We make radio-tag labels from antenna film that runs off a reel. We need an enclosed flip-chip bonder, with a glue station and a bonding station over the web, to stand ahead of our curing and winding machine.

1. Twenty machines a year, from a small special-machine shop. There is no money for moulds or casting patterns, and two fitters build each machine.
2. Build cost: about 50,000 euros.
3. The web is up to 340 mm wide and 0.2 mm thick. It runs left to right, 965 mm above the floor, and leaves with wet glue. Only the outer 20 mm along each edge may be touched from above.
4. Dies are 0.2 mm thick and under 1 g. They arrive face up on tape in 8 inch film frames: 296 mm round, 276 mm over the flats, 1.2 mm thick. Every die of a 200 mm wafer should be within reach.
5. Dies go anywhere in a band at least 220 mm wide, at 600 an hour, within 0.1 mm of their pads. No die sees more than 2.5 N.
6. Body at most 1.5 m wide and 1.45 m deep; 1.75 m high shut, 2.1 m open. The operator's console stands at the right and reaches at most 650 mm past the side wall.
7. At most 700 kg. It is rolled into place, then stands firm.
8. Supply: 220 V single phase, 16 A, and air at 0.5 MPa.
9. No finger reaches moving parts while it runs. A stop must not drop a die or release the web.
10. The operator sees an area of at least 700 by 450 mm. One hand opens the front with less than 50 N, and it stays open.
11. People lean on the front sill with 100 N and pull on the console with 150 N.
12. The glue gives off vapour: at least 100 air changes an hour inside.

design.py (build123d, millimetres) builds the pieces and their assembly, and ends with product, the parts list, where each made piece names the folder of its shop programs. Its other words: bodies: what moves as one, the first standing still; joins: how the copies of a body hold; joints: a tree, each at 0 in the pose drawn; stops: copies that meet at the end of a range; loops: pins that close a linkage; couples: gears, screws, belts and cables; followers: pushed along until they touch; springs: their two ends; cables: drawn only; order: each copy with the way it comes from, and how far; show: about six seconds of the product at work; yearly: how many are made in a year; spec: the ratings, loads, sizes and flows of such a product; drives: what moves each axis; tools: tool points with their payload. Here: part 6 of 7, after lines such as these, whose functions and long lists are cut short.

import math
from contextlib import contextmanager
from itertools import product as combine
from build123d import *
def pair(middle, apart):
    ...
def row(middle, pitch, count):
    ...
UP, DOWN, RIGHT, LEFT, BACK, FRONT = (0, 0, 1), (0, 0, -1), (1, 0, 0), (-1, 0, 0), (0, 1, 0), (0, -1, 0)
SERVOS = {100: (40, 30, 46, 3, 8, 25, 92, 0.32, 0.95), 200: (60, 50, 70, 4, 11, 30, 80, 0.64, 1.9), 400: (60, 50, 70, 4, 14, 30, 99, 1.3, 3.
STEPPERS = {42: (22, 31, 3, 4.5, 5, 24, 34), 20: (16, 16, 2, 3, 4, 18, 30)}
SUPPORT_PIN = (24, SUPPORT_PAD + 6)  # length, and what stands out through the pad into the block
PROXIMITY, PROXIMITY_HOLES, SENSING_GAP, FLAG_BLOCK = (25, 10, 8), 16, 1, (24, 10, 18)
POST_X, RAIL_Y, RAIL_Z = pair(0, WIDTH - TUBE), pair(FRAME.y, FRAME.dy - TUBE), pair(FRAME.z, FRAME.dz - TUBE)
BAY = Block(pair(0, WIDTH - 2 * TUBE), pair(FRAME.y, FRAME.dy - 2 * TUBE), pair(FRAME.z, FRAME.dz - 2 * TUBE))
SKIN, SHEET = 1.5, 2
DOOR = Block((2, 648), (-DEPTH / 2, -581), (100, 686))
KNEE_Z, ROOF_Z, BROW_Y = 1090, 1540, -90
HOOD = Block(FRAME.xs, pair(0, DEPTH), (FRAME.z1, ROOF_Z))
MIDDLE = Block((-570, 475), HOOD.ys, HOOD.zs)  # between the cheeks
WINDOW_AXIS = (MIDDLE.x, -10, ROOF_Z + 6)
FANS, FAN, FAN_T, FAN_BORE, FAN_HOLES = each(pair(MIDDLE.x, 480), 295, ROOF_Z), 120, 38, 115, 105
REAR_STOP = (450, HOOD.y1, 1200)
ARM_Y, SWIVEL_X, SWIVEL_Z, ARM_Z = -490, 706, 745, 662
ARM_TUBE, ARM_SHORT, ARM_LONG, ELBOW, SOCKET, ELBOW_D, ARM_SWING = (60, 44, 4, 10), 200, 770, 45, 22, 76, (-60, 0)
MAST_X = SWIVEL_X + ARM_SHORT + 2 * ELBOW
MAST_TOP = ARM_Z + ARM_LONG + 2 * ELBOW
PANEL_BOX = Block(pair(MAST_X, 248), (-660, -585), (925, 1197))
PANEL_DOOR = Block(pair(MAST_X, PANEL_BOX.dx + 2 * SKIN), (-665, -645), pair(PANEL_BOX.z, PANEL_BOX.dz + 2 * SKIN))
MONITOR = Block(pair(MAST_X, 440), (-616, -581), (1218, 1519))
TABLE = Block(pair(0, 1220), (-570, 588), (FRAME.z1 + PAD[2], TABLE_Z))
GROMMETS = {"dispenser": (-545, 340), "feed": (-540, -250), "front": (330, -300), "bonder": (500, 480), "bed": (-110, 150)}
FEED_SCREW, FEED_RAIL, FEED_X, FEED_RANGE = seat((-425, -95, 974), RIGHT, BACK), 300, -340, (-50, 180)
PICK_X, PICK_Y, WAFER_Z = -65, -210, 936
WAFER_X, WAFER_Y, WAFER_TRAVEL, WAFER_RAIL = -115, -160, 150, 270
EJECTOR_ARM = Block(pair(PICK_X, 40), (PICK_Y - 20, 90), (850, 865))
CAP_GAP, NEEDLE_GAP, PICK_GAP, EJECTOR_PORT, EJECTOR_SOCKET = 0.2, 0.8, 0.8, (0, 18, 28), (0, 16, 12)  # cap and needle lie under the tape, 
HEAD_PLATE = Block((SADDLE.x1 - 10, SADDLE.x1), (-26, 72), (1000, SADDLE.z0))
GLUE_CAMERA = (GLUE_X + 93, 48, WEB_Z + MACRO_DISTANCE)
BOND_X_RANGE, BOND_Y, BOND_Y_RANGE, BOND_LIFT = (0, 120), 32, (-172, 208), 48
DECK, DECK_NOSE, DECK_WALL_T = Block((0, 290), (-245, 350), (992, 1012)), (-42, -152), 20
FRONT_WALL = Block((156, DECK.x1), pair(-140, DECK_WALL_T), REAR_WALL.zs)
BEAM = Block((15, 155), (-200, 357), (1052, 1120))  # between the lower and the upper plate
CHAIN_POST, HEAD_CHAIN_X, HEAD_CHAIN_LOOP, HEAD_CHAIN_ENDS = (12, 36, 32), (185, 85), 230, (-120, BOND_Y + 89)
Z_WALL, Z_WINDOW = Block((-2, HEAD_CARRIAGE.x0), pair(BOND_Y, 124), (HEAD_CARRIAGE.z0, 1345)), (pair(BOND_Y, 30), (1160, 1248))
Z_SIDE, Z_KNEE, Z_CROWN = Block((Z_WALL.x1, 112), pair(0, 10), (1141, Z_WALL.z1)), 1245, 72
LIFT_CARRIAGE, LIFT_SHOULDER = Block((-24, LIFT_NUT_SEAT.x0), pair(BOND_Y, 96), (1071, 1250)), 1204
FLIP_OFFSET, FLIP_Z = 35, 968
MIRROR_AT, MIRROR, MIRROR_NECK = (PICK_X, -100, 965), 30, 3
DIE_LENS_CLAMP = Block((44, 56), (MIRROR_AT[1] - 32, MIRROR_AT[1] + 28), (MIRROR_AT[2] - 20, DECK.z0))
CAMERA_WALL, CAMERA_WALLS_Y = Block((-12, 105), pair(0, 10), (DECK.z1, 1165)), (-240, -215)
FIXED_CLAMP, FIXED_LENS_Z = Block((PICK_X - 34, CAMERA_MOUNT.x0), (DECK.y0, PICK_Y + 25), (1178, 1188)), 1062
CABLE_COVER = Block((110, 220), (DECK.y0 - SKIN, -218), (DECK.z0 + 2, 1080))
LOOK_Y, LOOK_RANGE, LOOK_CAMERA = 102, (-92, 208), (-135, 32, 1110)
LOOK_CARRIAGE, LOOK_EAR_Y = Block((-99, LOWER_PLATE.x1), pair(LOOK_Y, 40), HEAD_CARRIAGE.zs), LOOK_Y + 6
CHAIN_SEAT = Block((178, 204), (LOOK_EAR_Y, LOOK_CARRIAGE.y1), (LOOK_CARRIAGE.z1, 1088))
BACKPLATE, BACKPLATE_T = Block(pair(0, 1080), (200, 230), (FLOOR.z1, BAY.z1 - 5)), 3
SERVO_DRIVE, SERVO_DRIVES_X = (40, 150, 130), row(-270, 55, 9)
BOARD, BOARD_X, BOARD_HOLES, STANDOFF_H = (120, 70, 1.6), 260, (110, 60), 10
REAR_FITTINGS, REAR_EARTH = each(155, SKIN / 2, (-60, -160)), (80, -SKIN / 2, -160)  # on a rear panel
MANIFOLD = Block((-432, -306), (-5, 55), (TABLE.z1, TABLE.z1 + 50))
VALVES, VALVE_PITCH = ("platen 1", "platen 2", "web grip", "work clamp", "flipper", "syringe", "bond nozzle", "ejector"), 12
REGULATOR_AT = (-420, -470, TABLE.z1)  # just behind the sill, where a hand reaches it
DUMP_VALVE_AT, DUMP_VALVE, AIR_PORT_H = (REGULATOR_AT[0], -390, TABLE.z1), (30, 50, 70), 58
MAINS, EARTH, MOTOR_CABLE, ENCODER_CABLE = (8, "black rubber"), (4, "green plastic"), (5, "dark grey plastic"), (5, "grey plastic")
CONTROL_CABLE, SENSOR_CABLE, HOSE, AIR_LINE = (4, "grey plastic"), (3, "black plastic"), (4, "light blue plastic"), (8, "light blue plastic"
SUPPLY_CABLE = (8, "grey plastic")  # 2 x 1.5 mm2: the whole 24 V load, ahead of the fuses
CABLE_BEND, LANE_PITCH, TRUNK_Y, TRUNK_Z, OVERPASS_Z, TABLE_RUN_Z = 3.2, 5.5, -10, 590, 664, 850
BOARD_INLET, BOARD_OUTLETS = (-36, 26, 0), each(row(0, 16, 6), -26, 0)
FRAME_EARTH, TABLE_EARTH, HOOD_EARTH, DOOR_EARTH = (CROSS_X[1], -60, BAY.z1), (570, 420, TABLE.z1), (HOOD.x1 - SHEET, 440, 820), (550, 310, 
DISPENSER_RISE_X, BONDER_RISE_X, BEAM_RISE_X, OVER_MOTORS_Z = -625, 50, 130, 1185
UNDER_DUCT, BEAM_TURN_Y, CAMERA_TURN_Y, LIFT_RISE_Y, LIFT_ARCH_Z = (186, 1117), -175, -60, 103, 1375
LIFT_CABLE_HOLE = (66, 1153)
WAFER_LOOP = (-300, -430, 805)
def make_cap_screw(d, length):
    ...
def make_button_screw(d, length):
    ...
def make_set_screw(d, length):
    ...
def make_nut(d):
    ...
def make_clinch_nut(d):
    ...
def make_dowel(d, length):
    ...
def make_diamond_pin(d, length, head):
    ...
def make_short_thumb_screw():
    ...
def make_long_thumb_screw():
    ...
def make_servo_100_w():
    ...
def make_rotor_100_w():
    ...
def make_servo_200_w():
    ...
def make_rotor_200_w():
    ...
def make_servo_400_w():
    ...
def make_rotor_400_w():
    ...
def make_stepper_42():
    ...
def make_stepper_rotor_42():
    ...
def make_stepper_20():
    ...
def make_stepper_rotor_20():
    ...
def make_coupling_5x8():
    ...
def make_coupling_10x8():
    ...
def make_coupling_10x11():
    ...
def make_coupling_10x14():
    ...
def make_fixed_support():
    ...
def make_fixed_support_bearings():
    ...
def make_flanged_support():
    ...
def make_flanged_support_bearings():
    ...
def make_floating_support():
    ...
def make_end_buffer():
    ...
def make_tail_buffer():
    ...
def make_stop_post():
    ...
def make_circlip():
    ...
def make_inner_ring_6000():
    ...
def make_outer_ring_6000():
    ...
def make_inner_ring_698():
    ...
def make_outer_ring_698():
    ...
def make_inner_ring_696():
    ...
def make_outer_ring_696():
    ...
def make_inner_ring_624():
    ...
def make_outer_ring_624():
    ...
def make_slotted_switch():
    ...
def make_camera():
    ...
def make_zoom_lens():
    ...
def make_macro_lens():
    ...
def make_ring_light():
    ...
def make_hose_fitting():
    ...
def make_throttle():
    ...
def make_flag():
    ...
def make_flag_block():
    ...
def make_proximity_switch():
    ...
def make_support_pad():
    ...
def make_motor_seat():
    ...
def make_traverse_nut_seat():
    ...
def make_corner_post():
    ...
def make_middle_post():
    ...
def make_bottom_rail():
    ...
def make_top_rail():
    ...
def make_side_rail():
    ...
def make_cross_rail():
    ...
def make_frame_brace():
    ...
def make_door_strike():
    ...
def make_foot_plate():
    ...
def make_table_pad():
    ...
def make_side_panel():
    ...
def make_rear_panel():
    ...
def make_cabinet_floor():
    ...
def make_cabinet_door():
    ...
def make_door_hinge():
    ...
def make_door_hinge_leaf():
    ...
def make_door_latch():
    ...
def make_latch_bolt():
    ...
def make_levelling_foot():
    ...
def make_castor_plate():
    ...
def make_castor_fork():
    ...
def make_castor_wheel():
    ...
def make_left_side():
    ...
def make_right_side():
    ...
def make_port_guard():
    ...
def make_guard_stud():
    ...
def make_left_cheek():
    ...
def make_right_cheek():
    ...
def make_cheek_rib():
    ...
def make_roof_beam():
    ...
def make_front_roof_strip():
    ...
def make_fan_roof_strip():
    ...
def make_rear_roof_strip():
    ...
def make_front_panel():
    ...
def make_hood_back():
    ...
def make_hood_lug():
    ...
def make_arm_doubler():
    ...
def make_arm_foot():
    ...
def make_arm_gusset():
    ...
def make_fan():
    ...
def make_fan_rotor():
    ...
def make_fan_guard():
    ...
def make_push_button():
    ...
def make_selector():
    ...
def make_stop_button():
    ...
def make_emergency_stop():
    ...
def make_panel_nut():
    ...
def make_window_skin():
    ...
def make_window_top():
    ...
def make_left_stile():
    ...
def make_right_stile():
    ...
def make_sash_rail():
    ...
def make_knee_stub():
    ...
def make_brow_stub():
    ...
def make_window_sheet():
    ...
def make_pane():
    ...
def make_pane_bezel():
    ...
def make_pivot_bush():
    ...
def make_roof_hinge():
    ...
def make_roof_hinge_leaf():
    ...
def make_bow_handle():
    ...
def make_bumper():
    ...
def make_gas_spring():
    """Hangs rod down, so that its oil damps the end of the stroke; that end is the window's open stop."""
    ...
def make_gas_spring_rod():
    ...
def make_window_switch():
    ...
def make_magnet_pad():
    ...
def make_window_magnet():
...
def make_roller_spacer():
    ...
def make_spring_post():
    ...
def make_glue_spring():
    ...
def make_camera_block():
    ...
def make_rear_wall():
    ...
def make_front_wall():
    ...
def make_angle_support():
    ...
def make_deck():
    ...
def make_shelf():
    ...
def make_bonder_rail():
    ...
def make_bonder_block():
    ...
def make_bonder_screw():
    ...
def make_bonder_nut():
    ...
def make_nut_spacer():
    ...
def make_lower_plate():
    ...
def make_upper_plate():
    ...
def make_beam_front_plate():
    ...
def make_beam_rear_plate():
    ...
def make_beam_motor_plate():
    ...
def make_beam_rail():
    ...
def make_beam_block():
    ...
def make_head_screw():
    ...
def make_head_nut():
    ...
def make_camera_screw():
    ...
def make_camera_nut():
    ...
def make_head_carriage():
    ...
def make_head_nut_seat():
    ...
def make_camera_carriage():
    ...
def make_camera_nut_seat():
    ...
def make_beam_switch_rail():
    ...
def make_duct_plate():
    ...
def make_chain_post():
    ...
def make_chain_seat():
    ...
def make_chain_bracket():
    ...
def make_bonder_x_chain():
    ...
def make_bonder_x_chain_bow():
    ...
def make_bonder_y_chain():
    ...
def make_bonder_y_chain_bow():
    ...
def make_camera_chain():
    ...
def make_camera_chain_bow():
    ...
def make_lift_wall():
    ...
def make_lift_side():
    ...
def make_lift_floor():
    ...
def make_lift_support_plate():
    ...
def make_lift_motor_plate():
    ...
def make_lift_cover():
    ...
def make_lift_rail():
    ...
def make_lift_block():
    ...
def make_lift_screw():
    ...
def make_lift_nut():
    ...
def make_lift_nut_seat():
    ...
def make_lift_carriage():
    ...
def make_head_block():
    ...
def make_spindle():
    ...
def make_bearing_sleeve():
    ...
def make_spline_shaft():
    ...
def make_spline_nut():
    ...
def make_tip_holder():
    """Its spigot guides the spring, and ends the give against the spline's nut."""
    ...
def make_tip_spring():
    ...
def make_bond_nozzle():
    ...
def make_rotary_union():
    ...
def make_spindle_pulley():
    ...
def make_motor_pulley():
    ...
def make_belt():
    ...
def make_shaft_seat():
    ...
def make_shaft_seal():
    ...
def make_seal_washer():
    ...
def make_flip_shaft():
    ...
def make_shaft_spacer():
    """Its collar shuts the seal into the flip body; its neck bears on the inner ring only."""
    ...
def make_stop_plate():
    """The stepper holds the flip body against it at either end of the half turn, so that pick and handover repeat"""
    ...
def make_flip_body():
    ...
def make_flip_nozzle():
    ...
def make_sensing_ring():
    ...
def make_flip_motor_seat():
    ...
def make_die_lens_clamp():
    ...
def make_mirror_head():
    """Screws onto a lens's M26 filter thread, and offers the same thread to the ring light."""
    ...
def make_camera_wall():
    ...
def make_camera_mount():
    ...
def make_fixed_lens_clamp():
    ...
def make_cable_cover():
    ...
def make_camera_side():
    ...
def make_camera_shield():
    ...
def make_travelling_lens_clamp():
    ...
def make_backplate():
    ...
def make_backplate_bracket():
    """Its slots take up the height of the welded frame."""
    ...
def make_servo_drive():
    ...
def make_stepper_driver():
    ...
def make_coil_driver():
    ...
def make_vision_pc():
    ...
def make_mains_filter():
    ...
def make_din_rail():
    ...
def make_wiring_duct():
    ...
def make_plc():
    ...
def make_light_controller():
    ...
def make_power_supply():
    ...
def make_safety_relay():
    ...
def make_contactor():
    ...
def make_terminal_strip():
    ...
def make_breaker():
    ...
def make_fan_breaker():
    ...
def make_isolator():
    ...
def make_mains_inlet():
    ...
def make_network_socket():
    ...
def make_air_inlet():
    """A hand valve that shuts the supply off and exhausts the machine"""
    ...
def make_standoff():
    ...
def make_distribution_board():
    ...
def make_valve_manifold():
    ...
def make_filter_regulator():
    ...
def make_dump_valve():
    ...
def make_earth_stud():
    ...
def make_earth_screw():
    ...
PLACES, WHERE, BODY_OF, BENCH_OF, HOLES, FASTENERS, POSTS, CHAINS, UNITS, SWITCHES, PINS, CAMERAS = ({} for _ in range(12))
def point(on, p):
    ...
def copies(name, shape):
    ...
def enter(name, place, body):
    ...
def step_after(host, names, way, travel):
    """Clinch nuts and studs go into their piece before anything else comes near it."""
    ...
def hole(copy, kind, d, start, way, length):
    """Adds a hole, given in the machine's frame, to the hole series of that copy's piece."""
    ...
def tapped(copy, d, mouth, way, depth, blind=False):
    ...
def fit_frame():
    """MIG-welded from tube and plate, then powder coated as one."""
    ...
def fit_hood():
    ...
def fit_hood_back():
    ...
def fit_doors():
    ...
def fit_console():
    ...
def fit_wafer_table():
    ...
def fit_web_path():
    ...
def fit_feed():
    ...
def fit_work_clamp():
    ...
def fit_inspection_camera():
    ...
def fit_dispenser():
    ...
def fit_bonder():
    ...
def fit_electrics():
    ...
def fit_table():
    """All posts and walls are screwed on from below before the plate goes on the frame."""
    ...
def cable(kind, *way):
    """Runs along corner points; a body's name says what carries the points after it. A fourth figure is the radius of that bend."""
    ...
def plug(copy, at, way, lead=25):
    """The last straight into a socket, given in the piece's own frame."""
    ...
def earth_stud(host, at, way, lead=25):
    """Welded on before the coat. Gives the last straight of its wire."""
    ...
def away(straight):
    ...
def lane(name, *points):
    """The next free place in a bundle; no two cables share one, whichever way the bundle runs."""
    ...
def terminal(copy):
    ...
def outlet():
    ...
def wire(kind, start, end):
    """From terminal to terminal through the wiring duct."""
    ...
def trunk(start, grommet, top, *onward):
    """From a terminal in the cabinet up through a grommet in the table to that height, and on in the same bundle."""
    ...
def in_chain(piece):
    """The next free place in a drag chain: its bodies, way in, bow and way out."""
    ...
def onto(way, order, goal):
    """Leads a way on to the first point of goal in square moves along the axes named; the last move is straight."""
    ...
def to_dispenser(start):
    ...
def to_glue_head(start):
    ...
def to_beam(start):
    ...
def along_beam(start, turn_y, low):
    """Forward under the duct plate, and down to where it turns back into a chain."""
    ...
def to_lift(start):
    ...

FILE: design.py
def to_travelling_camera(start, end_x=LOOK_CAMERA[0]):
    way = onto(along_beam(start, CAMERA_TURN_Y, UNDER_DUCT[1] - 10), "z", in_chain("Camera chain"))
    (x, _, z), c = way[-1], LOOK_CARRIAGE
    over, behind = c.z1 + 9 + x - CHAIN_SEAT.x, c.z + 0.65 * (x - CHAIN_SEAT.x)
    return [*way, (x, c.y0, z), (c.x1 - 37, c.y0, over), (c.x1 - 37, c.y1 + 4, over), (BEAM.x1 - 8, c.y1 + 4, behind), Vector(end_x, c.y1 + 4, behind)]


def switch_line(way, order, switches, end, half=3.5):
    """One multi-core lead to the switches of an axis, looped on from plug to plug."""
    cable(SENSOR_CABLE, *onto(way, order, plug(switches[0], (half * end, 0, 4.6), (end, 0, 0), 11)))
    for a, b in zip(switches, switches[1:]):
        cable(SENSOR_CABLE, BODY_OF[a], point(WHERE[a], (-half * end, 0, 4.6)), point(WHERE[b], (half * end, 0, 4.6)))


def wire_cabinet():
    strip, relay, first, second, board = "Terminal strip-1", "Safety relay-1", "Contactor-1", "Contactor-2", WHERE["Distribution board-1"]
    for a, b in (("Breaker-1", "Mains filter-1"), ("Mains filter-1", strip), (strip, "Power supply-1"), (strip, first), (first, second), (strip, "Fan breaker-1"), (second, f"Servo drive-{len(SERVO_DRIVES_X)}")):
        wire(MAINS, terminal(a), terminal(b))
    for kind, piece in ((MAINS, "Servo drive"), (CONTROL_CABLE, "Servo drive"), (CONTROL_CABLE, "Servo drive"), (CONTROL_CABLE, "Stepper driver")):  # mains, bus, safe torque off, 24 V
        for a, b in ((terminal(f"{piece}-{n}"), terminal(f"{piece}-{n + 1}")) for n in range(len(PLACES[piece]) - 1, 0, -1)):
            cable(kind, a, a + (0, -30, 0), b + (0, -30, 0), b)
    wire(SUPPLY_CABLE, terminal("Power supply-1"), point(board, Vector(BOARD_INLET) + (0, 0, BOARD[2])))
    for copy in ("PLC-1", "Light controller-1", relay, first, "Vision PC-1", strip):
        wire(CONTROL_CABLE, outlet(), terminal(copy))
    for a, b in ((relay, first), (relay, second), (relay, "Servo drive-1"), (first, second), (second, "Stepper driver-3"), (second, "Coil driver-1"), (second, "PLC-1"),
                 *(("PLC-1", unit) for unit in ("Servo drive-1", "Stepper driver-1", "Coil driver-1", "Vision PC-1", relay))):
        wire(CONTROL_CABLE, terminal(a), terminal(b))


def wire_motors():
    ways = {"wafer x": (lambda t: trunk(t, "feed", 810), ""), "web feed": (lambda t: trunk(t, "feed", 1045, (GROMMETS["feed"][0], -170, 1045)), ""),
            "dispenser x": (lambda t: trunk(t, "dispenser", TABLE_RUN_Z + 40), "xz"), "dispenser y": (lambda t: onto(w := to_dispenser(t), "", [w[-1] - (30, 0, 0)]), "z"),
            "wafer y": (lambda t: trunk(t, "front", 790, (GROMMETS["front"][0], -520, 790), (WAFER_X + 200, -520, 790)), ""),
            "bonder x": (lambda t: trunk(t, "bonder", TABLE_RUN_Z + 40), ""), "bonder y": (to_beam, "z"), "camera y": (to_beam, "z"), "bonder z": (to_lift, "z")}
    for n, (name, (way, order)) in enumerate(ways.items(), 1):
        side, *_, length, _, _ = SERVOS[int(UNITS[name].split()[1])]
        for kind, z in ((MOTOR_CABLE, 36), (ENCODER_CABLE, 10)):
            cable(kind, *onto(way(terminal(f"Servo drive-{n}")), order, plug(UNITS[name], (0, side / 2 + 2, z - length), BACK, 30)))
    glue, flip, turn = (plug(UNITS[name], (0, 0, -STEPPERS[size][6] - 4), DOWN, 16) for name, size in (("glue cam", 42), ("flipper", 42), ("nozzle turn", 20)))
    behind, beside = HEAD_PLATE.y1 + 12, LIFT_CARRIAGE.x0 - 13
    cable(CONTROL_CABLE, *onto([*to_glue_head(terminal("Stepper driver-1")), (HEAD_PLATE.x1 + 6, behind, OVER_MOTORS_Z)], "zx", glue))
    cable(CONTROL_CABLE, *onto(trunk(terminal("Stepper driver-2"), "front", FLIP_Z), "x", flip))
    cable(CONTROL_CABLE, *onto(onto(to_lift(terminal("Stepper driver-3")), "z", [(beside, LIFT_RISE_Y, LIFT_ARCH_Z), "bonder z", (beside, turn[1].Y, LIFT_CARRIAGE.z1)]), "z", turn))
    cable(CONTROL_CABLE, *onto(trunk(terminal("Coil driver-1"), "bed", EJECTOR_ARM.z1 + 26), "x", plug(UNITS["ejector"], EJECTOR_SOCKET, BACK)))

def wire_sensors():
    def source(unit="PLC-1"):
        return terminal(unit)

    front_x, between = GROMMETS["front"][0], sum(CAMERA_WALLS_Y) / 2
    switch_line(trunk(source(), "dispenser", TABLE_RUN_Z), "", SWITCHES["dispenser x"], -1)
    switch_line(onto(way := to_dispenser(source()), "", [way[-1] - (30, 0, 0)]), "zx", SWITCHES["dispenser y"][::-1], 1)
    switch_line(onto(to_glue_head(source()), "", [(HEAD_PLATE.x, 4.5, OVER_MOTORS_Z)]), "x", SWITCHES["glue lift"], -1)
    switch_line(trunk(source(), "front", FLIP_Z), "x", SWITCHES["flipper"], -1)
    switch_line(trunk(source(), "front", DECK.z1), "y", SWITCHES["bonder x"][::-1], 1)
    switch_line(to_beam(source()), "zx", SWITCHES["beam"][::-1], 1)
    switch_line([*to_travelling_camera(source(), BEAM.x0 + 10), point(WHERE[SWITCHES["gap"][0]], (32, 0, 4.6))], "", SWITCHES["gap"], 1)
    switch_line(trunk(source(), "bed", TABLE.z1 + 25), "x", SWITCHES["wafer x"][::-1], 1)
    switch_line([*onto(trunk(source(), "feed", WAFER_LOOP[2]), "x", [WAFER_LOOP]), "wafer x", (WHERE[SWITCHES["wafer y"][0]].position.X, *WAFER_LOOP[1:])], "", SWITCHES["wafer y"], -1)
    switch_line(trunk(source(), "feed", FEED_SCREW.position.Z), "y", SWITCHES["web feed"], -1, PROXIMITY[0] / 2)
    hole("Lift side-2", "clear", 12, (LIFT_CABLE_HOLE[0], Z_WALL.y1, LIFT_CABLE_HOLE[1]), FRONT, Z_SIDE.dy)
    switch_line([*to_lift(source())[:-1], (LIFT_CABLE_HOLE[0] + 9, HEAD_CHAIN_ENDS[1] - 10, LIFT_CABLE_HOLE[1] + 2), (LIFT_CABLE_HOLE[0], Z_WALL.y1, LIFT_CABLE_HOLE[1])], "", SWITCHES["bonder z"][::-1], -1)
    socket, light = ((0, 0, 44), UP), "Light controller-1"
    cable(CONTROL_CABLE, *onto(to_glue_head(source("Vision PC-1")), "", plug(CAMERAS["glue"][0], *socket)))
    cable(SENSOR_CABLE, *onto(onto(to_glue_head(source(light)), "", [(GLUE_CAMERA[0], GLUE_CAMERA[1] + 36, OVER_MOTORS_Z)]), "", plug(CAMERAS["glue"][1], (0, 22, -4), BACK, 14)))
    cable(CONTROL_CABLE, *onto(to_travelling_camera(source("Vision PC-1")), "z", plug(CAMERAS["web"][0], *socket)))
    cable(SENSOR_CABLE, *onto(to_travelling_camera(source(light)), "z", plug(CAMERAS["web"][1], (0, 22, -4), BACK)))
    cable(CONTROL_CABLE, *onto([*trunk(source("Vision PC-1"), "front", CABLE_COVER.z), (front_x, between, CABLE_COVER.z), (CAMERA_WALL.x0 + 30, between, CABLE_COVER.z)], "z", plug(CAMERAS["wafer"][0], *socket)))
    cable(SENSOR_CABLE, *onto(trunk(source(light), "front", FIXED_LENS_Z), "y", plug(CAMERAS["wafer"][1], (0, -22, -4), FRONT, 22)))
    cable(CONTROL_CABLE, *onto(trunk(source("Vision PC-1"), "bonder", 1210), "y", plug(CAMERAS["inspection"][0], *socket)))
    cable(SENSOR_CABLE, *onto(trunk(source(light), "bonder", 1060, (GROMMETS["bonder"][0], 300, 1060)), "", plug(CAMERAS["inspection"][1], (22, 0, -4), RIGHT)))
    c, (_, y, z) = DIE_LENS_CLAMP, MIRROR_AT
    cable(CONTROL_CABLE, *onto(trunk(source("Vision PC-1"), "front", z), "y", plug(CAMERAS["die"][0], *socket)))
    round_clamp = [(x, y - aside, z + MIRROR / 2 + 4) for x, aside in ((FRONT_WALL.x0, 15), (c.x1 + 50, 40), (c.x0 - 20, 40))]
    cable(SENSOR_CABLE, *onto(trunk(source(light), "front", z), "y", round_clamp), *plug(CAMERAS["die"][1], (22, 0, -4), RIGHT))


def wire_hood():
    def contacts(copy, side=1):
        return plug(copy, (0, 4 * side, -38), DOWN, 16)[1:]

    def leaving(copy, y):
        return plug(copy, (0, y, -38), DOWN, 40)[:0:-1]

    def looped(way, order, buttons):
        cable(CONTROL_CABLE, *onto(way, order, contacts(buttons[0], -1)))
        for a, b in zip(buttons, buttons[1:]):
            cable(CONTROL_CABLE, *contacts(a)[::-1], *contacts(b, -1))

    relay, strip = "Safety relay-1", "Terminal strip-1"
    looped(trunk(terminal("PLC-1"), "feed", 780), "xy", [f"Push button-{n}" for n in (1, 2, 3)])
    looped(trunk(terminal("PLC-1"), "front", 820), "xy", [f"Push button-{n}" for n in (4, 5, 6, 7)] + [f"Selector-{n}" for n in (4, 3, 2, 1)])
    looped(trunk(terminal(relay), "front", 820), "xy", ["Stop button-1"])
    looped(trunk(terminal(relay), "bonder", REAR_STOP[2]), "x", ["Emergency stop-1"])
    cable(CONTROL_CABLE, *onto(trunk(terminal(relay), "front", 820), "xy", plug("Window switch-1", (0, 6.5, -13), DOWN)))
    for name in ("fan 1", "fan 2"):
        cable(MOTOR_CABLE, *onto(trunk(terminal("Fan breaker-1"), "bonder", ROOF_Z - 70), "x", plug(UNITS[name], (0, FAN / 2, -FAN_T + 8), BACK, 15)))
    cable(MAINS, *leaving("Mains inlet-1", 0), *leaving("Isolator-1", 5)[::-1])
    studs = [earth_stud(panel, point(WHERE[panel], REAR_EARTH), FRONT, 50)[:0:-1] for panel in ("Rear panel-1", "Rear panel-2")]
    cable(EARTH, *studs[0], *studs[1][::-1])
    cable(EARTH, *leaving("Mains inlet-1", 6), *studs[1][::-1])
    for kind, way, x, unit in ((MAINS, leaving("Isolator-1", -5), BAY.x1 - 30, "Breaker-1"), (EARTH, studs[1], BAY.x1 - 45, strip), (CONTROL_CABLE, leaving("Network socket-1", 0), BAY.x0 + 30, "PLC-1")):
        end = terminal(unit)  # round the backplate's edge
        cable(kind, *way, (x, BACKPLATE.y1 + 60, way[-1].Z), (x, TRUNK_Y + 25, end.Z), (end.X, TRUNK_Y + 25, end.Z), end)
    bend, mouth = ELBOW - 5, SWIVEL_Z + 32
    for shift, unit, top, end in ((-4, "PLC-1", PANEL_BOX.z, PANEL_DOOR.y0 + 40), (4, "Vision PC-1", MAST_TOP, MONITOR.y1)):  # 24 V and data in one sheath
        y = ARM_Y + shift
        cable(ENCODER_CABLE, *onto(trunk(terminal(unit), "front", mouth), "y", [(TABLE.x1, y, mouth), (SWIVEL_X, y, mouth), "console", (SWIVEL_X, y, ARM_Z, bend), (MAST_X, y, ARM_Z, bend),
                                                                              (MAST_X, y, top, bend if top == MAST_TOP else 16), (MAST_X, end, top)]))
    cable(SENSOR_CABLE, *away(plug("Key switch-1", (0, 0, -18), DOWN, 42)), *plug("Touch panel-1", (80, -60, -40), DOWN, 20))


def wire_earth():
    strip, (x, y, z), (door_x, door_z, post_z) = "Terminal strip-1", HOOD_EARTH, DOOR_EARTH
    cable(EARTH, *onto([terminal(strip)], "yx", earth_stud("Cross rail-6", FRAME_EARTH, DOWN)))
    tapped("Table plate-1", 6, TABLE_EARTH, DOWN, 12, blind=True)
    screw = enter("Earth screw", Pos(TABLE_EARTH), "frame")
    step_after("Table plate-1", [screw], UP, 15)
    cable(EARTH, *trunk(terminal(strip), "bonder", z - 30), *plug(screw, (0, 0, 16), UP, 50))
    hood = earth_stud("Right side-1", HOOD_EARTH, LEFT, 40)
    cable(EARTH, *trunk(terminal(strip), "bonder", z), *hood)
    cable(EARTH, *away(hood), *earth_stud("Hood back-1", (x - 60, HOOD.y1 - SHEET, z + 150), FRONT, 50))
    roof, window = (earth_stud(host, (MIDDLE.x + along, WINDOW_AXIS[1] + across, ROOF_Z - SHEET), DOWN, 40) for host, along, across in (("Front roof strip-1", 60, 30), ("Window top-1", -60, -25)))
    cable(EARTH, *away(roof), *window)
    between = earth_stud("Fan roof strip-1", (MIDDLE.x, FANS[0][1], ROOF_Z - SHEET), DOWN, 30)
    for name, i in (("fan 1", 1), ("fan 2", -1)):  # to the earth lug on each frame
        cable(EARTH, *away(between), *plug(UNITS[name], (i * FAN / 2, 0, -FAN_T + 8), (i, 0, 0)))
    for n, i in enumerate((-1, 1)):  # a loop long enough for the open door
        post = earth_stud(f"Corner post-{1 + 2 * n}", (i * BAY.x1, RAIL_Y[0], post_z), (-i, 0, 0), 100)
        cable(EARTH, *away(post), *earth_stud(f"Cabinet door-{n + 1}", (i * door_x, DOOR.y0 + SKIN, door_z), BACK, 90))


def pipe_air():
    b, (x, y, z) = MANIFOLD, REGULATOR_AT

    def valve(name, top, port=0):
        """Each job has a station of its own; a cylinder takes both its ports."""
        return [Vector(row(b.x, VALVE_PITCH, len(VALVES))[VALVES.index(name)], pair(b.y, 24)[port], height) for height in (b.z1, top)]

    def dive(name, port=0):
        """Down into the cabinet, to come up again with another bundle."""
        top = 800 + 8 * port
        way = lane("feed", *((*GROMMETS["feed"], height) for height in (top, TRUNK_Z - 60)), (GROMMETS["feed"][0] + 70, GROMMETS["feed"][1], TRUNK_Z - 60))
        return onto(valve(name, top, port), "y", way[:-1]), way[-1]

    cable(CONTROL_CABLE, *onto(trunk(terminal("PLC-1"), "feed", 830), "x", [(b.x, b.y0 - 40, b.z0 + 10), (b.x, b.y0, b.z0 + 10)]))
    cable(CONTROL_CABLE, *onto(trunk(terminal("Safety relay-1"), "feed", TABLE_RUN_Z), "y", plug("Dump valve-1", (0, 0, DUMP_VALVE[2] + 30), UP)))
    (up_x, up_y), port_z, (dump_in, dump_out) = (GROMMETS["feed"][0], GROMMETS["feed"][1] + 16), z + AIR_PORT_H, pair(DUMP_VALVE_AT[1], DUMP_VALVE[1])
    cable(AIR_LINE, *onto(away(plug("Air inlet-1", (0, 0, -9), DOWN, 70)), "xz", [(up_x + 50, up_y + 70, OVERPASS_Z)]), (up_x, up_y, OVERPASS_Z), (up_x, up_y, port_z - 15),
          (up_x + 55, up_y, port_z - 15), (up_x + 55, y, port_z), (x - 21, y, port_z))
    cable(AIR_LINE, (x, y + 21, port_z), (x, dump_in, port_z))
    cable(AIR_LINE, (x, dump_out, port_z), (x, dump_out + 30, port_z), (x, dump_out + 100, z + 10), (x, b.y0, z + 10))
    cable(AIR_LINE, (x + 21, y, port_z), (x + 70, y, port_z), (x + 70, y + 70, port_z - 20), (x + 24, y + 150, z + 10), (x + 24, b.y0, z + 10))  # for the vacuum ejectors
    for port, n in enumerate((1, 2)):
        cable(HOSE, *onto(valve(f"platen {n}", 890 + 5 * n), "x", plug(f"Hose fitting-{n}", (0, 0, 6), UP)))
        cable(HOSE, *onto(valve("web grip", TABLE_RUN_Z + 8 * port, port), "y", [(FEED_X + 65, -230 - 6 * n, 950), (FEED_X + 65, -230 - 6 * n, 1013), *plug(f"Throttle-{n}", (0, 0, 8), UP, 40)]))
    for copy, depth, station in (("Throttle-3", 8, ("work clamp", 0)), ("Throttle-4", 8, ("work clamp", 1)), ("Hose fitting-3", 6, ("flipper", 0))):
        down, start = dive(*station)
        cable(HOSE, *down, *onto(trunk(start, "front", WHERE[copy].position.Z), "x", plug(copy, (0, 0, depth), UP)))
    down, start = dive("syringe")
    cable(HOSE, *down, *onto(to_glue_head(start), "yx", plug("Syringe-1", (0, 0, 112), UP)))
    down, start = dive("bond nozzle")
    cable(HOSE, *down, *onto(to_lift(start), "z", [(PICK_X, LIFT_RISE_Y, LIFT_ARCH_Z + 10), "bonder z", (PICK_X, BOND_Y, LIFT_CARRIAGE.z1), point(WHERE["Rotary union-1"], (0, 0, 4))]))
    cable(HOSE, *onto(valve("ejector", EJECTOR_ARM.z1 + EJECTOR_PORT[2]), "x", plug(UNITS["ejector"], EJECTOR_PORT, BACK)))


fit_frame()
fit_electrics()
wire_cabinet()
fit_table()
fit_wafer_table()
fit_web_path()
fit_feed()
fit_dispenser()
fit_bonder()
fit_work_clamp()
fit_inspection_camera()
fit_hood()
fit_hood_back()
fit_doors()
fit_console()
wire_motors()
wire_sensors()
wire_hood()
pipe_air()
wire_earth()


if __name__ == "__main__":
    assembly = Compound(children=[
        *copies("Servo 100 W", make_servo_100_w()),  # Servo 100 W
        *copies("Rotor 100 W", make_rotor_100_w()),  # Rotor 100 W
        *copies("Servo 200 W", make_servo_200_w()),  # Servo 200 W
        *copies("Rotor 200 W", make_rotor_200_w()),  # Rotor 200 W
        *copies("Servo 400 W", make_servo_400_w()),  # Servo 400 W
        *copies("Rotor 400 W", make_rotor_400_w()),  # Rotor 400 W
        *copies("Stepper 42", make_stepper_42()),  # Stepper 42
        *copies("Stepper rotor 42", make_stepper_rotor_42()),  # Stepper rotor 42
        PLACES["Stepper 20"][0] * make_stepper_20(),  # Stepper 20-1
        PLACES["Stepper rotor 20"][0] * make_stepper_rotor_20(),  # Stepper rotor 20-1
        *copies("Coupling 5x8", make_coupling_5x8()),  # Coupling 5x8
        *copies("Coupling 10x8", make_coupling_10x8()),  # Coupling 10x8
        *copies("Coupling 10x11", make_coupling_10x11()),  # Coupling 10x11
        *copies("Coupling 10x14", make_coupling_10x14()),  # Coupling 10x14
        *copies("Fixed support", make_fixed_support()),  # Fixed support
        *copies("Fixed support bearings", make_fixed_support_bearings()),  # Fixed support bearings
        *copies("Flanged support", make_flanged_support()),  # Flanged support
        *copies("Flanged support bearings", make_flanged_support_bearings()),  # Flanged support bearings
        *copies("Floating support", make_floating_support()),  # Floating support
        *copies("End buffer", make_end_buffer()),  # End buffer
        PLACES["Tail buffer"][0] * make_tail_buffer(),  # Tail buffer-1
        *copies("Stop post", make_stop_post()),  # Stop post
        *copies("Circlip", make_circlip()),  # Circlip
        *copies("Inner ring 6000", make_inner_ring_6000()),  # Inner ring 6000
        *copies("Outer ring 6000", make_outer_ring_6000()),  # Outer ring 6000
        *copies("Inner ring 698", make_inner_ring_698()),  # Inner ring 698
        *copies("Outer ring 698", make_outer_ring_698()),  # Outer ring 698
        *copies("Inner ring 696", make_inner_ring_696()),  # Inner ring 696
        *copies("Outer ring 696", make_outer_ring_696()),  # Outer ring 696
        PLACES["Inner ring 624"][0] * make_inner_ring_624(),  # Inner ring 624-1
        PLACES["Outer ring 624"][0] * make_outer_ring_624(),  # Outer ring 624-1
        *copies("Slotted switch", make_slotted_switch()),  # Slotted switch
        *copies("Proximity switch", make_proximity_switch()),  # Proximity switch
        *copies("Camera", make_camera()),  # Camera
        *copies("Zoom lens", make_zoom_lens()),  # Zoom lens
        *copies("Macro lens", make_macro_lens()),  # Macro lens
        *copies("Ring light", make_ring_light()),  # Ring light
        PLACES["Mirror head"][0] * make_mirror_head(),  # Mirror head-1
        *copies("Diamond pin", make_diamond_pin(6, 20, 10)),  # Diamond pin
        *copies("Diamond pin 5x16", make_diamond_pin(5, 16, 8)),  # Diamond pin 5x16
        *copies("Diamond pin 4x12", make_diamond_pin(4, 12, 6)),  # Diamond pin 4x12
        *copies("Diamond pin 4x24", make_diamond_pin(4, *SUPPORT_PIN)),  # Diamond pin 4x24
        *copies("Short thumb screw", make_short_thumb_screw()),  # Short thumb screw
        *copies("Long thumb screw", make_long_thumb_screw()),  # Long thumb screw
        *copies("Hose fitting", make_hose_fitting()),  # Hose fitting
        *copies("Throttle", make_throttle()),  # Throttle
        *copies("Flag", make_flag()),  # Flag
        *copies("Flag block", make_flag_block()),  # Flag block
        *copies("Support pad", make_support_pad()),  # Support pad
        *copies("Motor seat", make_motor_seat()),  # Motor seat
        *copies("Traverse nut seat", make_traverse_nut_seat()),  # Traverse nut seat
        *copies("Corner post", make_corner_post()),  # Corner post
        *copies("Middle post", make_middle_post()),  # Middle post
        *copies("Bottom rail", make_bottom_rail()),  # Bottom rail
        *copies("Top rail", make_top_rail()),  # Top rail
        *copies("Side rail", make_side_rail()),  # Side rail
        *copies("Cross rail", make_cross_rail()),  # Cross rail
        *copies("Frame brace", make_frame_brace()),  # Frame brace
        PLACES["Door strike"][0] * make_door_strike(),  # Door strike-1
        *copies("Foot plate", make_foot_plate()),  # Foot plate
        *copies("Table pad", make_table_pad()),  # Table pad
        *copies("Side panel", make_side_panel()),  # Side panel
        *copies("Rear panel", make_rear_panel()),  # Rear panel
        PLACES["Cabinet floor"][0] * make_cabinet_floor(),  # Cabinet floor-1
        *copies("Cabinet door", make_cabinet_door()),  # Cabinet door
        *copies("Door hinge", make_door_hinge()),  # Door hinge
        *copies("Door hinge leaf", make_door_hinge_leaf()),  # Door hinge leaf
        *copies("Door latch", make_door_latch()),  # Door latch
        *copies("Latch bolt", make_latch_bolt()),  # Latch bolt
        *copies("Levelling foot", make_levelling_foot()),  # Levelling foot
        *copies("Castor plate", make_castor_plate()),  # Castor plate
        *copies("Castor fork", make_castor_fork()),  # Castor fork
        *copies("Castor wheel", make_castor_wheel()),  # Castor wheel
        PLACES["Left side"][0] * make_left_side(),  # Left side-1
        PLACES["Right side"][0] * make_right_side(),  # Right side-1
        *copies("Port guard", make_port_guard()),  # Port guard
        *copies("Guard stud", make_guard_stud()),  # Guard stud
        PLACES["Left cheek"][0] * make_left_cheek(),  # Left cheek-1
        PLACES["Right cheek"][0] * make_right_cheek(),  # Right cheek-1
        *copies("Cheek rib", make_cheek_rib()),  # Cheek rib
        *copies("Roof beam", make_roof_beam()),  # Roof beam
        PLACES["Front roof strip"][0] * make_front_roof_strip(),  # Front roof strip-1
        PLACES["Fan roof strip"][0] * make_fan_roof_strip(),  # Fan roof strip-1
        PLACES["Rear roof strip"][0] * make_rear_roof_strip(),  # Rear roof strip-1
        PLACES["Front panel"][0] * make_front_panel(),  # Front panel-1
        PLACES["Hood back"][0] * make_hood_back(),  # Hood back-1
        *copies("Hood lug", make_hood_lug()),  # Hood lug
        PLACES["Arm doubler"][0] * make_arm_doubler(),  # Arm doubler-1
        PLACES["Arm foot"][0] * make_arm_foot(),  # Arm foot-1
        *copies("Arm gusset", make_arm_gusset()),  # Arm gusset
        *copies("Fan", make_fan()),  # Fan
        *copies("Fan rotor", make_fan_rotor()),  # Fan rotor
        *copies("Fan guard", make_fan_guard()),  # Fan guard
        *copies("Push button", make_push_button()),  # Push button
        *copies("Selector", make_selector()),  # Selector
        PLACES["Stop button"][0] * make_stop_button(),  # Stop button-1
        PLACES["Emergency stop"][0] * make_emergency_stop(),  # Emergency stop-1
        *copies("Panel nut", make_panel_nut()),  # Panel nut
        PLACES["Window skin"][0] * make_window_skin(),  # Window skin-1
        PLACES["Window top"][0] * make_window_top(),  # Window top-1
        PLACES["Left stile"][0] * make_left_stile(),  # Left stile-1
        PLACES["Right stile"][0] * make_right_stile(),  # Right stile-1
        *copies("Sash rail", make_sash_rail()),  # Sash rail
        *copies("Knee stub", make_knee_stub()),  # Knee stub
        *copies("Brow stub", make_brow_stub()),  # Brow stub
        PLACES["Window sheet"][0] * make_window_sheet(),  # Window sheet-1
        PLACES["Pane"][0] * make_pane(),  # Pane-1
        PLACES["Pane bezel"][0] * make_pane_bezel(),  # Pane bezel-1
        *copies("Pivot bush", make_pivot_bush()),  # Pivot bush
        *copies("Roof hinge", make_roof_hinge()),  # Roof hinge
        *copies("Roof hinge leaf", make_roof_hinge_leaf()),  # Roof hinge leaf
        PLACES["Bow handle"][0] * make_bow_handle(),  # Bow handle-1
        *copies("Bumper", make_bumper()),  # Bumper
        *copies("Gas spring", make_gas_spring()),  # Gas spring
        *copies("Gas spring rod", make_gas_spring_rod()),  # Gas spring rod
        PLACES["Window switch"][0] * make_window_switch(),  # Window switch-1
        PLACES["Magnet pad"][0] * make_magnet_pad(),  # Magnet pad-1
        PLACES["Window magnet"][0] * make_window_magnet(),  # Window magnet-1
        PLACES["Wall swivel"][0] * make_wall_swivel(),  # Wall swivel-1
        PLACES["Swivel elbow"][0] * make_swivel_elbow(),  # Swivel elbow-1
        PLACES["Arm elbow"][0] * make_arm_elbow(),  # Arm elbow-1
        PLACES["Head elbow"][0] * make_head_elbow(),  # Head elbow-1
        PLACES["Arm tube"][0] * make_arm_tube(),  # Arm tube-1
        PLACES["Mast tube"][0] * make_mast_tube(),  # Mast tube-1
        *copies("Hole plug", make_hole_plug()),  # Hole plug
        PLACES["Box spacer"][0] * make_box_spacer(),  # Box spacer-1
        PLACES["Cable sleeve"][0] * make_cable_sleeve(),  # Cable sleeve-1
        PLACES["Panel box"][0] * make_panel_box(),  # Panel box-1
        PLACES["Panel door"][0] * make_panel_door(),  # Panel door-1
        *copies("Grab handle", make_grab_handle()),  # Grab handle
        PLACES["Touch panel"][0] * make_touch_panel(),  # Touch panel-1
        PLACES["Touch screen"][0] * make_touch_screen(),  # Touch screen-1
        PLACES["Key switch"][0] * make_key_switch(),  # Key switch-1
        *copies("Tray arm", make_tray_arm()),  # Tray arm
        PLACES["Keyboard tray"][0] * make_keyboard_tray(),  # Keyboard tray-1
        PLACES["Monitor bracket"][0] * make_monitor_bracket(),  # Monitor bracket-1
        PLACES["Monitor"][0] * make_monitor(),  # Monitor-1
        PLACES["Monitor screen"][0] * make_monitor_screen(),  # Monitor screen-1
        PLACES["Table plate"][0] * make_table_plate(),  # Table plate-1
        *copies("Grommet", make_grommet()),  # Grommet
        *copies("Wall post", make_wall_post()),  # Wall post
        PLACES["Bed"][0] * make_bed(),  # Bed-1
        *copies("Vacuum platen", make_vacuum_platen()),  # Vacuum platen
        PLACES["Entry plate"][0] * make_entry_plate(),  # Entry plate-1
        PLACES["Exit plate"][0] * make_exit_plate(),  # Exit plate-1
        *copies("Side guide", make_side_guide()),  # Side guide
        *copies("Guide post", make_guide_post()),  # Guide post
        *copies("Guide side", make_guide_side()),  # Guide side
        PLACES["Guide bar"][0] * make_guide_bar(),  # Guide bar-1
        *copies("Guide rod", make_guide_rod()),  # Guide rod
        PLACES["Edge guide"][0] * make_edge_guide(),  # Edge guide-1
        PLACES["Feed bar"][0] * make_feed_bar(),  # Feed bar-1
        PLACES["Feed module"][0] * make_feed_module(),  # Feed module-1
        PLACES["Feed module screw"][0] * make_feed_module_screw(),  # Feed module screw-1
        PLACES["Feed module nut"][0] * make_feed_module_nut(),  # Feed module nut-1
        *copies("Feed buffer", make_feed_buffer()),  # Feed buffer
        PLACES["Gripper body"][0] * make_gripper_body(),  # Gripper body-1
        PLACES["Gripper cylinder"][0] * make_gripper_cylinder(),  # Gripper cylinder-1
        PLACES["Gripper piston"][0] * make_gripper_piston(),  # Gripper piston-1
        PLACES["Upper jaw"][0] * make_upper_jaw(),  # Upper jaw-1
        PLACES["Lower jaw"][0] * make_lower_jaw(),  # Lower jaw-1
        *copies("Wafer module", make_wafer_module()),  # Wafer module
        *copies("Wafer module screw", make_wafer_module_screw()),  # Wafer module screw
        *copies("Wafer module nut", make_wafer_module_nut()),  # Wafer module nut
        *copies("Wafer buffer", make_wafer_buffer()),  # Wafer buffer
        PLACES["Cross plate"][0] * make_cross_plate(),  # Cross plate-1
        PLACES["Wafer carrier"][0] * make_wafer_carrier(),  # Wafer carrier-1
        *copies("Wafer wall", make_wafer_wall()),  # Wafer wall
        PLACES["Ring plate"][0] * make_ring_plate(),  # Ring plate-1
        PLACES["Wafer ring"][0] * make_wafer_ring(),  # Wafer ring-1
        *copies("Frame magnet", make_frame_magnet()),  # Frame magnet
        PLACES["Film frame"][0] * make_film_frame(),  # Film frame-1
        *copies("Frame clamp", make_frame_clamp()),  # Frame clamp
        PLACES["Ejector post"][0] * make_ejector_post(),  # Ejector post-1
        PLACES["Ejector arm"][0] * make_ejector_arm(),  # Ejector arm-1
        PLACES["Ejector"][0] * make_ejector(),  # Ejector-1
        PLACES["Ejector needle"][0] * make_ejector_needle(),  # Ejector needle-1
        *copies("Clamp post", make_clamp_post()),  # Clamp post
        PLACES["Clamp bridge"][0] * make_clamp_bridge(),  # Clamp bridge-1
        PLACES["Clamp bar"][0] * make_clamp_bar(),  # Clamp bar-1
        *copies("Clamp pad", make_clamp_pad()),  # Clamp pad
        PLACES["Clamp link"][0] * make_clamp_link(),  # Clamp link-1
        *copies("Clamp rod", make_clamp_rod()),  # Clamp rod
        *copies("Ball bush", make_ball_bush()),  # Ball bush
        PLACES["Clamp cylinder"][0] * make_clamp_cylinder(),  # Clamp cylinder-1
        PLACES["Clamp piston"][0] * make_clamp_piston(),  # Clamp piston-1
        PLACES["Inspection post"][0] * make_inspection_post(),  # Inspection post-1
        PLACES["Inspection rod"][0] * make_inspection_rod(),  # Inspection rod-1
        PLACES["Inspection link"][0] * make_inspection_link(),  # Inspection link-1
        PLACES["Inspection seat"][0] * make_inspection_seat(),  # Inspection seat-1
        PLACES["Rail plate"][0] * make_rail_plate(),  # Rail plate-1
        *copies("Rail spacer", make_rail_spacer()),  # Rail spacer
        *copies("Dispenser rail", make_dispenser_rail()),  # Dispenser rail
        *copies("Dispenser block", make_dispenser_block()),  # Dispenser block
        PLACES["Dispenser screw"][0] * make_dispenser_screw(),  # Dispenser screw-1
        PLACES["Dispenser nut"][0] * make_dispenser_nut(),  # Dispenser nut-1
        PLACES["Dispenser carriage"][0] * make_dispenser_carriage(),  # Dispenser carriage-1
        PLACES["Traverse switch rail"][0] * make_traverse_switch_rail(),  # Traverse switch rail-1
        PLACES["Riser"][0] * make_riser(),  # Riser-1
        PLACES["Module arm"][0] * make_module_arm(),  # Module arm-1
        PLACES["Cross module"][0] * make_cross_module(),  # Cross module-1
        PLACES["Cross module screw"][0] * make_cross_module_screw(),  # Cross module screw-1
        PLACES["Cross module nut"][0] * make_cross_module_nut(),  # Cross module nut-1
        *copies("Cross buffer", make_cross_buffer()),  # Cross buffer
        PLACES["Module switch rail"][0] * make_module_switch_rail(),  # Module switch rail-1
        PLACES["Saddle"][0] * make_saddle(),  # Saddle-1
        PLACES["Chain bar"][0] * make_chain_bar(),  # Chain bar-1
        PLACES["Traverse chain tray"][0] * make_traverse_chain_tray(),  # Traverse chain tray-1
        PLACES["Cross chain tray"][0] * make_cross_chain_tray(),  # Cross chain tray-1
        PLACES["Dispenser X chain"][0] * make_dispenser_x_chain(),  # Dispenser X chain-1
        PLACES["Dispenser X chain bow"][0] * make_dispenser_x_chain_bow(),  # Dispenser X chain bow-1
        PLACES["Dispenser Y chain"][0] * make_dispenser_y_chain(),  # Dispenser Y chain-1
        PLACES["Dispenser Y chain bow"][0] * make_dispenser_y_chain_bow(),  # Dispenser Y chain bow-1
        PLACES["Head plate"][0] * make_head_plate(),  # Head plate-1
        PLACES["Glue cam"][0] * make_glue_cam(),  # Glue cam-1
        PLACES["Needle rail"][0] * make_needle_rail(),  # Needle rail-1
        PLACES["Needle block"][0] * make_needle_block(),  # Needle block-1
        PLACES["Glue slide"][0] * make_glue_slide(),  # Glue slide-1
        *copies("Syringe holder", make_syringe_holder()),  # Syringe holder
        PLACES["Syringe"][0] * make_syringe(),  # Syringe-1
        PLACES["Roller screw"][0] * make_roller_screw(),  # Roller screw-1
        PLACES["Roller spacer"][0] * make_roller_spacer(),  # Roller spacer-1
        *copies("Spring post", make_spring_post()),  # Spring post
        PLACES["Glue spring"][0] * make_glue_spring(),  # Glue spring-1
        PLACES["Camera block"][0] * make_camera_block(),  # Camera block-1
        PLACES["Rear wall"][0] * make_rear_wall(),  # Rear wall-1
        PLACES["Front wall"][0] * make_front_wall(),  # Front wall-1
        PLACES["Angle support"][0] * make_angle_support(),  # Angle support-1
        PLACES["Deck"][0] * make_deck(),  # Deck-1
        PLACES["Shelf"][0] * make_shelf(),  # Shelf-1
        *copies("Bonder rail", make_bonder_rail()),  # Bonder rail
        *copies("Bonder block", make_bonder_block()),  # Bonder block
        PLACES["Bonder screw"][0] * make_bonder_screw(),  # Bonder screw-1
        PLACES["Bonder nut"][0] * make_bonder_nut(),  # Bonder nut-1
        PLACES["Nut spacer"][0] * make_nut_spacer(),  # Nut spacer-1
        PLACES["Lower plate"][0] * make_lower_plate(),  # Lower plate-1
        PLACES["Upper plate"][0] * make_upper_plate(),  # Upper plate-1
        PLACES["Beam front plate"][0] * make_beam_front_plate(),  # Beam front plate-1
        PLACES["Beam rear plate"][0] * make_beam_rear_plate(),  # Beam rear plate-1
        PLACES["Beam motor plate"][0] * make_beam_motor_plate(),  # Beam motor plate-1
        *copies("Beam rail", make_beam_rail()),  # Beam rail
        *copies("Beam block", make_beam_block()),  # Beam block
        PLACES["Head screw"][0] * make_head_screw(),  # Head screw-1
        PLACES["Head nut"][0] * make_head_nut(),  # Head nut-1
        PLACES["Camera screw"][0] * make_camera_screw(),  # Camera screw-1
        PLACES["Camera nut"][0] * make_camera_nut(),  # Camera nut-1
        PLACES["Head carriage"][0] * make_head_carriage(),  # Head carriage-1
        PLACES["Head nut seat"][0] * make_head_nut_seat(),  # Head nut seat-1
        PLACES["Camera carriage"][0] * make_camera_carriage(),  # Camera carriage-1
        PLACES["Camera nut seat"][0] * make_camera_nut_seat(),  # Camera nut seat-1
        PLACES["Beam switch rail"][0] * make_beam_switch_rail(),  # Beam switch rail-1
        PLACES["Duct plate"][0] * make_duct_plate(),  # Duct plate-1
        *copies("Chain post", make_chain_post()),  # Chain post
        PLACES["Chain seat"][0] * make_chain_seat(),  # Chain seat-1
        PLACES["Chain bracket"][0] * make_chain_bracket(),  # Chain bracket-1
        PLACES["Bonder X chain"][0] * make_bonder_x_chain(),  # Bonder X chain-1

        PLACES["Bonder X chain bow"][0] * make_bonder_x_chain_bow(),  # Bonder X chain bow-1
        PLACES["Bonder Y chain"][0] * make_bonder_y_chain(),  # Bonder Y chain-1
        PLACES["Bonder Y chain bow"][0] * make_bonder_y_chain_bow(),  # Bonder Y chain bow-1
        PLACES["Camera chain"][0] * make_camera_chain(),  # Camera chain-1
        PLACES["Camera chain bow"][0] * make_camera_chain_bow(),  # Camera chain bow-1
        PLACES["Lift wall"][0] * make_lift_wall(),  # Lift wall-1
        *copies("Lift side", make_lift_side()),  # Lift side
        PLACES["Lift floor"][0] * make_lift_floor(),  # Lift floor-1
        PLACES["Lift support plate"][0] * make_lift_support_plate(),  # Lift support plate-1
        PLACES["Lift motor plate"][0] * make_lift_motor_plate(),  # Lift motor plate-1
        PLACES["Lift cover"][0] * make_lift_cover(),  # Lift cover-1
        *copies("Lift rail", make_lift_rail()),  # Lift rail
        *copies("Lift block", make_lift_block()),  # Lift block
        PLACES["Lift screw"][0] * make_lift_screw(),  # Lift screw-1
        PLACES["Lift nut"][0] * make_lift_nut(),  # Lift nut-1
        PLACES["Lift nut seat"][0] * make_lift_nut_seat(),  # Lift nut seat-1
        PLACES["Lift carriage"][0] * make_lift_carriage(),  # Lift carriage-1
        PLACES["Head block"][0] * make_head_block(),  # Head block-1
        PLACES["Spindle"][0] * make_spindle(),  # Spindle-1
        PLACES["Bearing sleeve"][0] * make_bearing_sleeve(),  # Bearing sleeve-1
        PLACES["Spline nut"][0] * make_spline_nut(),  # Spline nut-1
        PLACES["Spline shaft"][0] * make_spline_shaft(),  # Spline shaft-1
        PLACES["Tip holder"][0] * make_tip_holder(),  # Tip holder-1
        PLACES["Tip spring"][0] * make_tip_spring(),  # Tip spring-1
        PLACES["Bond nozzle"][0] * make_bond_nozzle(),  # Bond nozzle-1
        PLACES["Rotary union"][0] * make_rotary_union(),  # Rotary union-1
        PLACES["Spindle pulley"][0] * make_spindle_pulley(),  # Spindle pulley-1
        PLACES["Motor pulley"][0] * make_motor_pulley(),  # Motor pulley-1
        PLACES["Belt"][0] * make_belt(),  # Belt-1
        PLACES["Shaft seat"][0] * make_shaft_seat(),  # Shaft seat-1
        *copies("Shaft seal", make_shaft_seal()),  # Shaft seal
        *copies("Seal washer", make_seal_washer()),  # Seal washer
        PLACES["Flip shaft"][0] * make_flip_shaft(),  # Flip shaft-1
        PLACES["Shaft spacer"][0] * make_shaft_spacer(),  # Shaft spacer-1
        PLACES["Stop plate"][0] * make_stop_plate(),  # Stop plate-1
        PLACES["Flip body"][0] * make_flip_body(),  # Flip body-1
        PLACES["Flip nozzle"][0] * make_flip_nozzle(),  # Flip nozzle-1
        PLACES["Sensing ring"][0] * make_sensing_ring(),  # Sensing ring-1
        PLACES["Flip motor seat"][0] * make_flip_motor_seat(),  # Flip motor seat-1
        PLACES["Die lens clamp"][0] * make_die_lens_clamp(),  # Die lens clamp-1
        *copies("Camera wall", make_camera_wall()),  # Camera wall
        PLACES["Camera mount"][0] * make_camera_mount(),  # Camera mount-1
        PLACES["Fixed lens clamp"][0] * make_fixed_lens_clamp(),  # Fixed lens clamp-1
        PLACES["Cable cover"][0] * make_cable_cover(),  # Cable cover-1
        PLACES["Camera side"][0] * make_camera_side(),  # Camera side-1
        PLACES["Camera shield"][0] * make_camera_shield(),  # Camera shield-1
        PLACES["Travelling lens clamp"][0] * make_travelling_lens_clamp(),  # Travelling lens clamp-1
        PLACES["Backplate"][0] * make_backplate(),  # Backplate-1
        *copies("Backplate bracket", make_backplate_bracket()),  # Backplate bracket
        *copies("Servo drive", make_servo_drive()),  # Servo drive
        *copies("Stepper driver", make_stepper_driver()),  # Stepper driver
        PLACES["Coil driver"][0] * make_coil_driver(),  # Coil driver-1
        PLACES["Vision PC"][0] * make_vision_pc(),  # Vision PC-1
        PLACES["Mains filter"][0] * make_mains_filter(),  # Mains filter-1
        PLACES["DIN rail"][0] * make_din_rail(),  # DIN rail-1
        PLACES["Wiring duct"][0] * make_wiring_duct(),  # Wiring duct-1
        PLACES["PLC"][0] * make_plc(),  # PLC-1
        PLACES["Light controller"][0] * make_light_controller(),  # Light controller-1
        PLACES["Power supply"][0] * make_power_supply(),  # Power supply-1
        PLACES["Safety relay"][0] * make_safety_relay(),  # Safety relay-1
        *copies("Contactor", make_contactor()),  # Contactor
        PLACES["Terminal strip"][0] * make_terminal_strip(),  # Terminal strip-1
        PLACES["Breaker"][0] * make_breaker(),  # Breaker-1
        PLACES["Fan breaker"][0] * make_fan_breaker(),  # Fan breaker-1
        PLACES["Isolator"][0] * make_isolator(),  # Isolator-1
        PLACES["Mains inlet"][0] * make_mains_inlet(),  # Mains inlet-1
        PLACES["Network socket"][0] * make_network_socket(),  # Network socket-1
        PLACES["Air inlet"][0] * make_air_inlet(),  # Air inlet-1
        *copies("Standoff", make_standoff()),  # Standoff
        PLACES["Distribution board"][0] * make_distribution_board(),  # Distribution board-1
        PLACES["Valve manifold"][0] * make_valve_manifold(),  # Valve manifold-1
        PLACES["Filter regulator"][0] * make_filter_regulator(),  # Filter regulator-1
        PLACES["Dump valve"][0] * make_dump_valve(),  # Dump valve-1
        *copies("Earth stud", make_earth_stud()),  # Earth stud
        PLACES["Earth screw"][0] * make_earth_screw(),  # Earth screw-1
        *copies("Button screw M3x6", make_button_screw(3, 6)),  # Button screw M3x6
        *copies("Button screw M3x8", make_button_screw(3, 8)),  # Button screw M3x8
        *copies("Button screw M4x6", make_button_screw(4, 6)),  # Button screw M4x6
        *copies("Button screw M4x8", make_button_screw(4, 8)),  # Button screw M4x8
        *copies("Button screw M4x10", make_button_screw(4, 10)),  # Button screw M4x10
        *copies("Button screw M4x12", make_button_screw(4, 12)),  # Button screw M4x12
        *copies("Button screw M4x20", make_button_screw(4, 20)),  # Button screw M4x20
        *copies("Button screw M5x10", make_button_screw(5, 10)),  # Button screw M5x10
        *copies("Button screw M5x12", make_button_screw(5, 12)),  # Button screw M5x12
        *copies("Button screw M5x20", make_button_screw(5, 20)),  # Button screw M5x20
        *copies("Button screw M5x25", make_button_screw(5, 25)),  # Button screw M5x25
        *copies("Cap screw M2x6", make_cap_screw(2, 6)),  # Cap screw M2x6
        *copies("Cap screw M3x6", make_cap_screw(3, 6)),  # Cap screw M3x6
        *copies("Cap screw M3x8", make_cap_screw(3, 8)),  # Cap screw M3x8
        *copies("Cap screw M3x10", make_cap_screw(3, 10)),  # Cap screw M3x10
        *copies("Cap screw M3x12", make_cap_screw(3, 12)),  # Cap screw M3x12
        *copies("Cap screw M3x20", make_cap_screw(3, 20)),  # Cap screw M3x20
        *copies("Cap screw M4x8", make_cap_screw(4, 8)),  # Cap screw M4x8
        *copies("Cap screw M4x10", make_cap_screw(4, 10)),  # Cap screw M4x10
        *copies("Cap screw M4x12", make_cap_screw(4, 12)),  # Cap screw M4x12
        *copies("Cap screw M4x16", make_cap_screw(4, 16)),  # Cap screw M4x16
        *copies("Cap screw M4x20", make_cap_screw(4, 20)),  # Cap screw M4x20
        *copies("Cap screw M4x30", make_cap_screw(4, 30)),  # Cap screw M4x30
        *copies("Cap screw M4x35", make_cap_screw(4, 35)),  # Cap screw M4x35
        *copies("Cap screw M4x40", make_cap_screw(4, 40)),  # Cap screw M4x40
        *copies("Cap screw M4x45", make_cap_screw(4, 45)),  # Cap screw M4x45
        *copies("Cap screw M4x60", make_cap_screw(4, 60)),  # Cap screw M4x60
        *copies("Cap screw M5x12", make_cap_screw(5, 12)),  # Cap screw M5x12
        *copies("Cap screw M5x16", make_cap_screw(5, 16)),  # Cap screw M5x16
        *copies("Cap screw M5x20", make_cap_screw(5, 20)),  # Cap screw M5x20
        *copies("Cap screw M5x25", make_cap_screw(5, 25)),  # Cap screw M5x25
        *copies("Cap screw M5x30", make_cap_screw(5, 30)),  # Cap screw M5x30
        *copies("Cap screw M5x45", make_cap_screw(5, 45)),  # Cap screw M5x45
        *copies("Cap screw M5x70", make_cap_screw(5, 70)),  # Cap screw M5x70
        *copies("Cap screw M6x12", make_cap_screw(6, 12)),  # Cap screw M6x12
        *copies("Cap screw M6x16", make_cap_screw(6, 16)),  # Cap screw M6x16
        *copies("Cap screw M6x25", make_cap_screw(6, 25)),  # Cap screw M6x25
        *copies("Cap screw M6x50", make_cap_screw(6, 50)),  # Cap screw M6x50
        *copies("Cap screw M6x60", make_cap_screw(6, 60)),  # Cap screw M6x60
        *copies("Cap screw M6x80", make_cap_screw(6, 80)),  # Cap screw M6x80
        *copies("Cap screw M8x12", make_cap_screw(8, 12)),  # Cap screw M8x12
        *copies("Cap screw M8x16", make_cap_screw(8, 16)),  # Cap screw M8x16
        *copies("Cap screw M8x20", make_cap_screw(8, 20)),  # Cap screw M8x20
        *copies("Cap screw M8x25", make_cap_screw(8, 25)),  # Cap screw M8x25
        *copies("Cap screw M8x40", make_cap_screw(8, 40)),  # Cap screw M8x40
        *copies("Clinch nut M3", make_clinch_nut(3)),  # Clinch nut M3
        *copies("Clinch nut M4", make_clinch_nut(4)),  # Clinch nut M4
        *copies("Dowel 3x8", make_dowel(3, 8)),  # Dowel 3x8
        *copies("Dowel 4x12", make_dowel(4, 12)),  # Dowel 4x12
        *copies("Dowel 4x16", make_dowel(4, 16)),  # Dowel 4x16
        *copies("Dowel 4x24", make_dowel(4, 24)),  # Dowel 4x24
        *copies("Dowel 4x30", make_dowel(4, 30)),  # Dowel 4x30
        *copies("Dowel 5x16", make_dowel(5, 16)),  # Dowel 5x16
        *copies("Dowel 6x20", make_dowel(6, 20)),  # Dowel 6x20
        *copies("Nut M3", make_nut(3)),  # Nut M3
        *copies("Nut M4", make_nut(4)),  # Nut M4
        *copies("Nut M5", make_nut(5)),  # Nut M5
        *copies("Nut M20", make_nut(20)),  # Nut M20
        *copies("Set screw M2x3", make_set_screw(2, 3)),  # Set screw M2x3
        *copies("Set screw M3x4", make_set_screw(3, 4)),  # Set screw M3x4
        *copies("Set screw M3x5", make_set_screw(3, 5)),  # Set screw M3x5
        *copies("Set screw M3x6", make_set_screw(3, 6)),  # Set screw M3x6
        *copies("Set screw M4x4", make_set_screw(4, 4)),  # Set screw M4x4
        *copies("Set screw M5x8", make_set_screw(5, 8)),  # Set screw M5x8
        *copies("Set screw M5x16", make_set_screw(5, 16)),  # Set screw M5x16
        *copies("Set screw M6x8", make_set_screw(6, 8)),  # Set screw M6x8
    ])

# ---------------------------------------------------------------- Materials and bought units
RED, BLUE, CREAM = "#b4484a paint", "#3a3c8c paint", "#d8d4cc paint"
FRAME_STEEL, RED_STEEL = ({"material": "mild steel S235", "finish": colour} for colour in (BLUE, RED))
BLUE_SHEET, RED_SHEET, CREAM_SHEET, WHITE_SHEET, ZINC_SHEET = ({"material": "steel DC01", "finish": colour} for colour in (BLUE, RED, CREAM, "white paint", "zinc steel"))
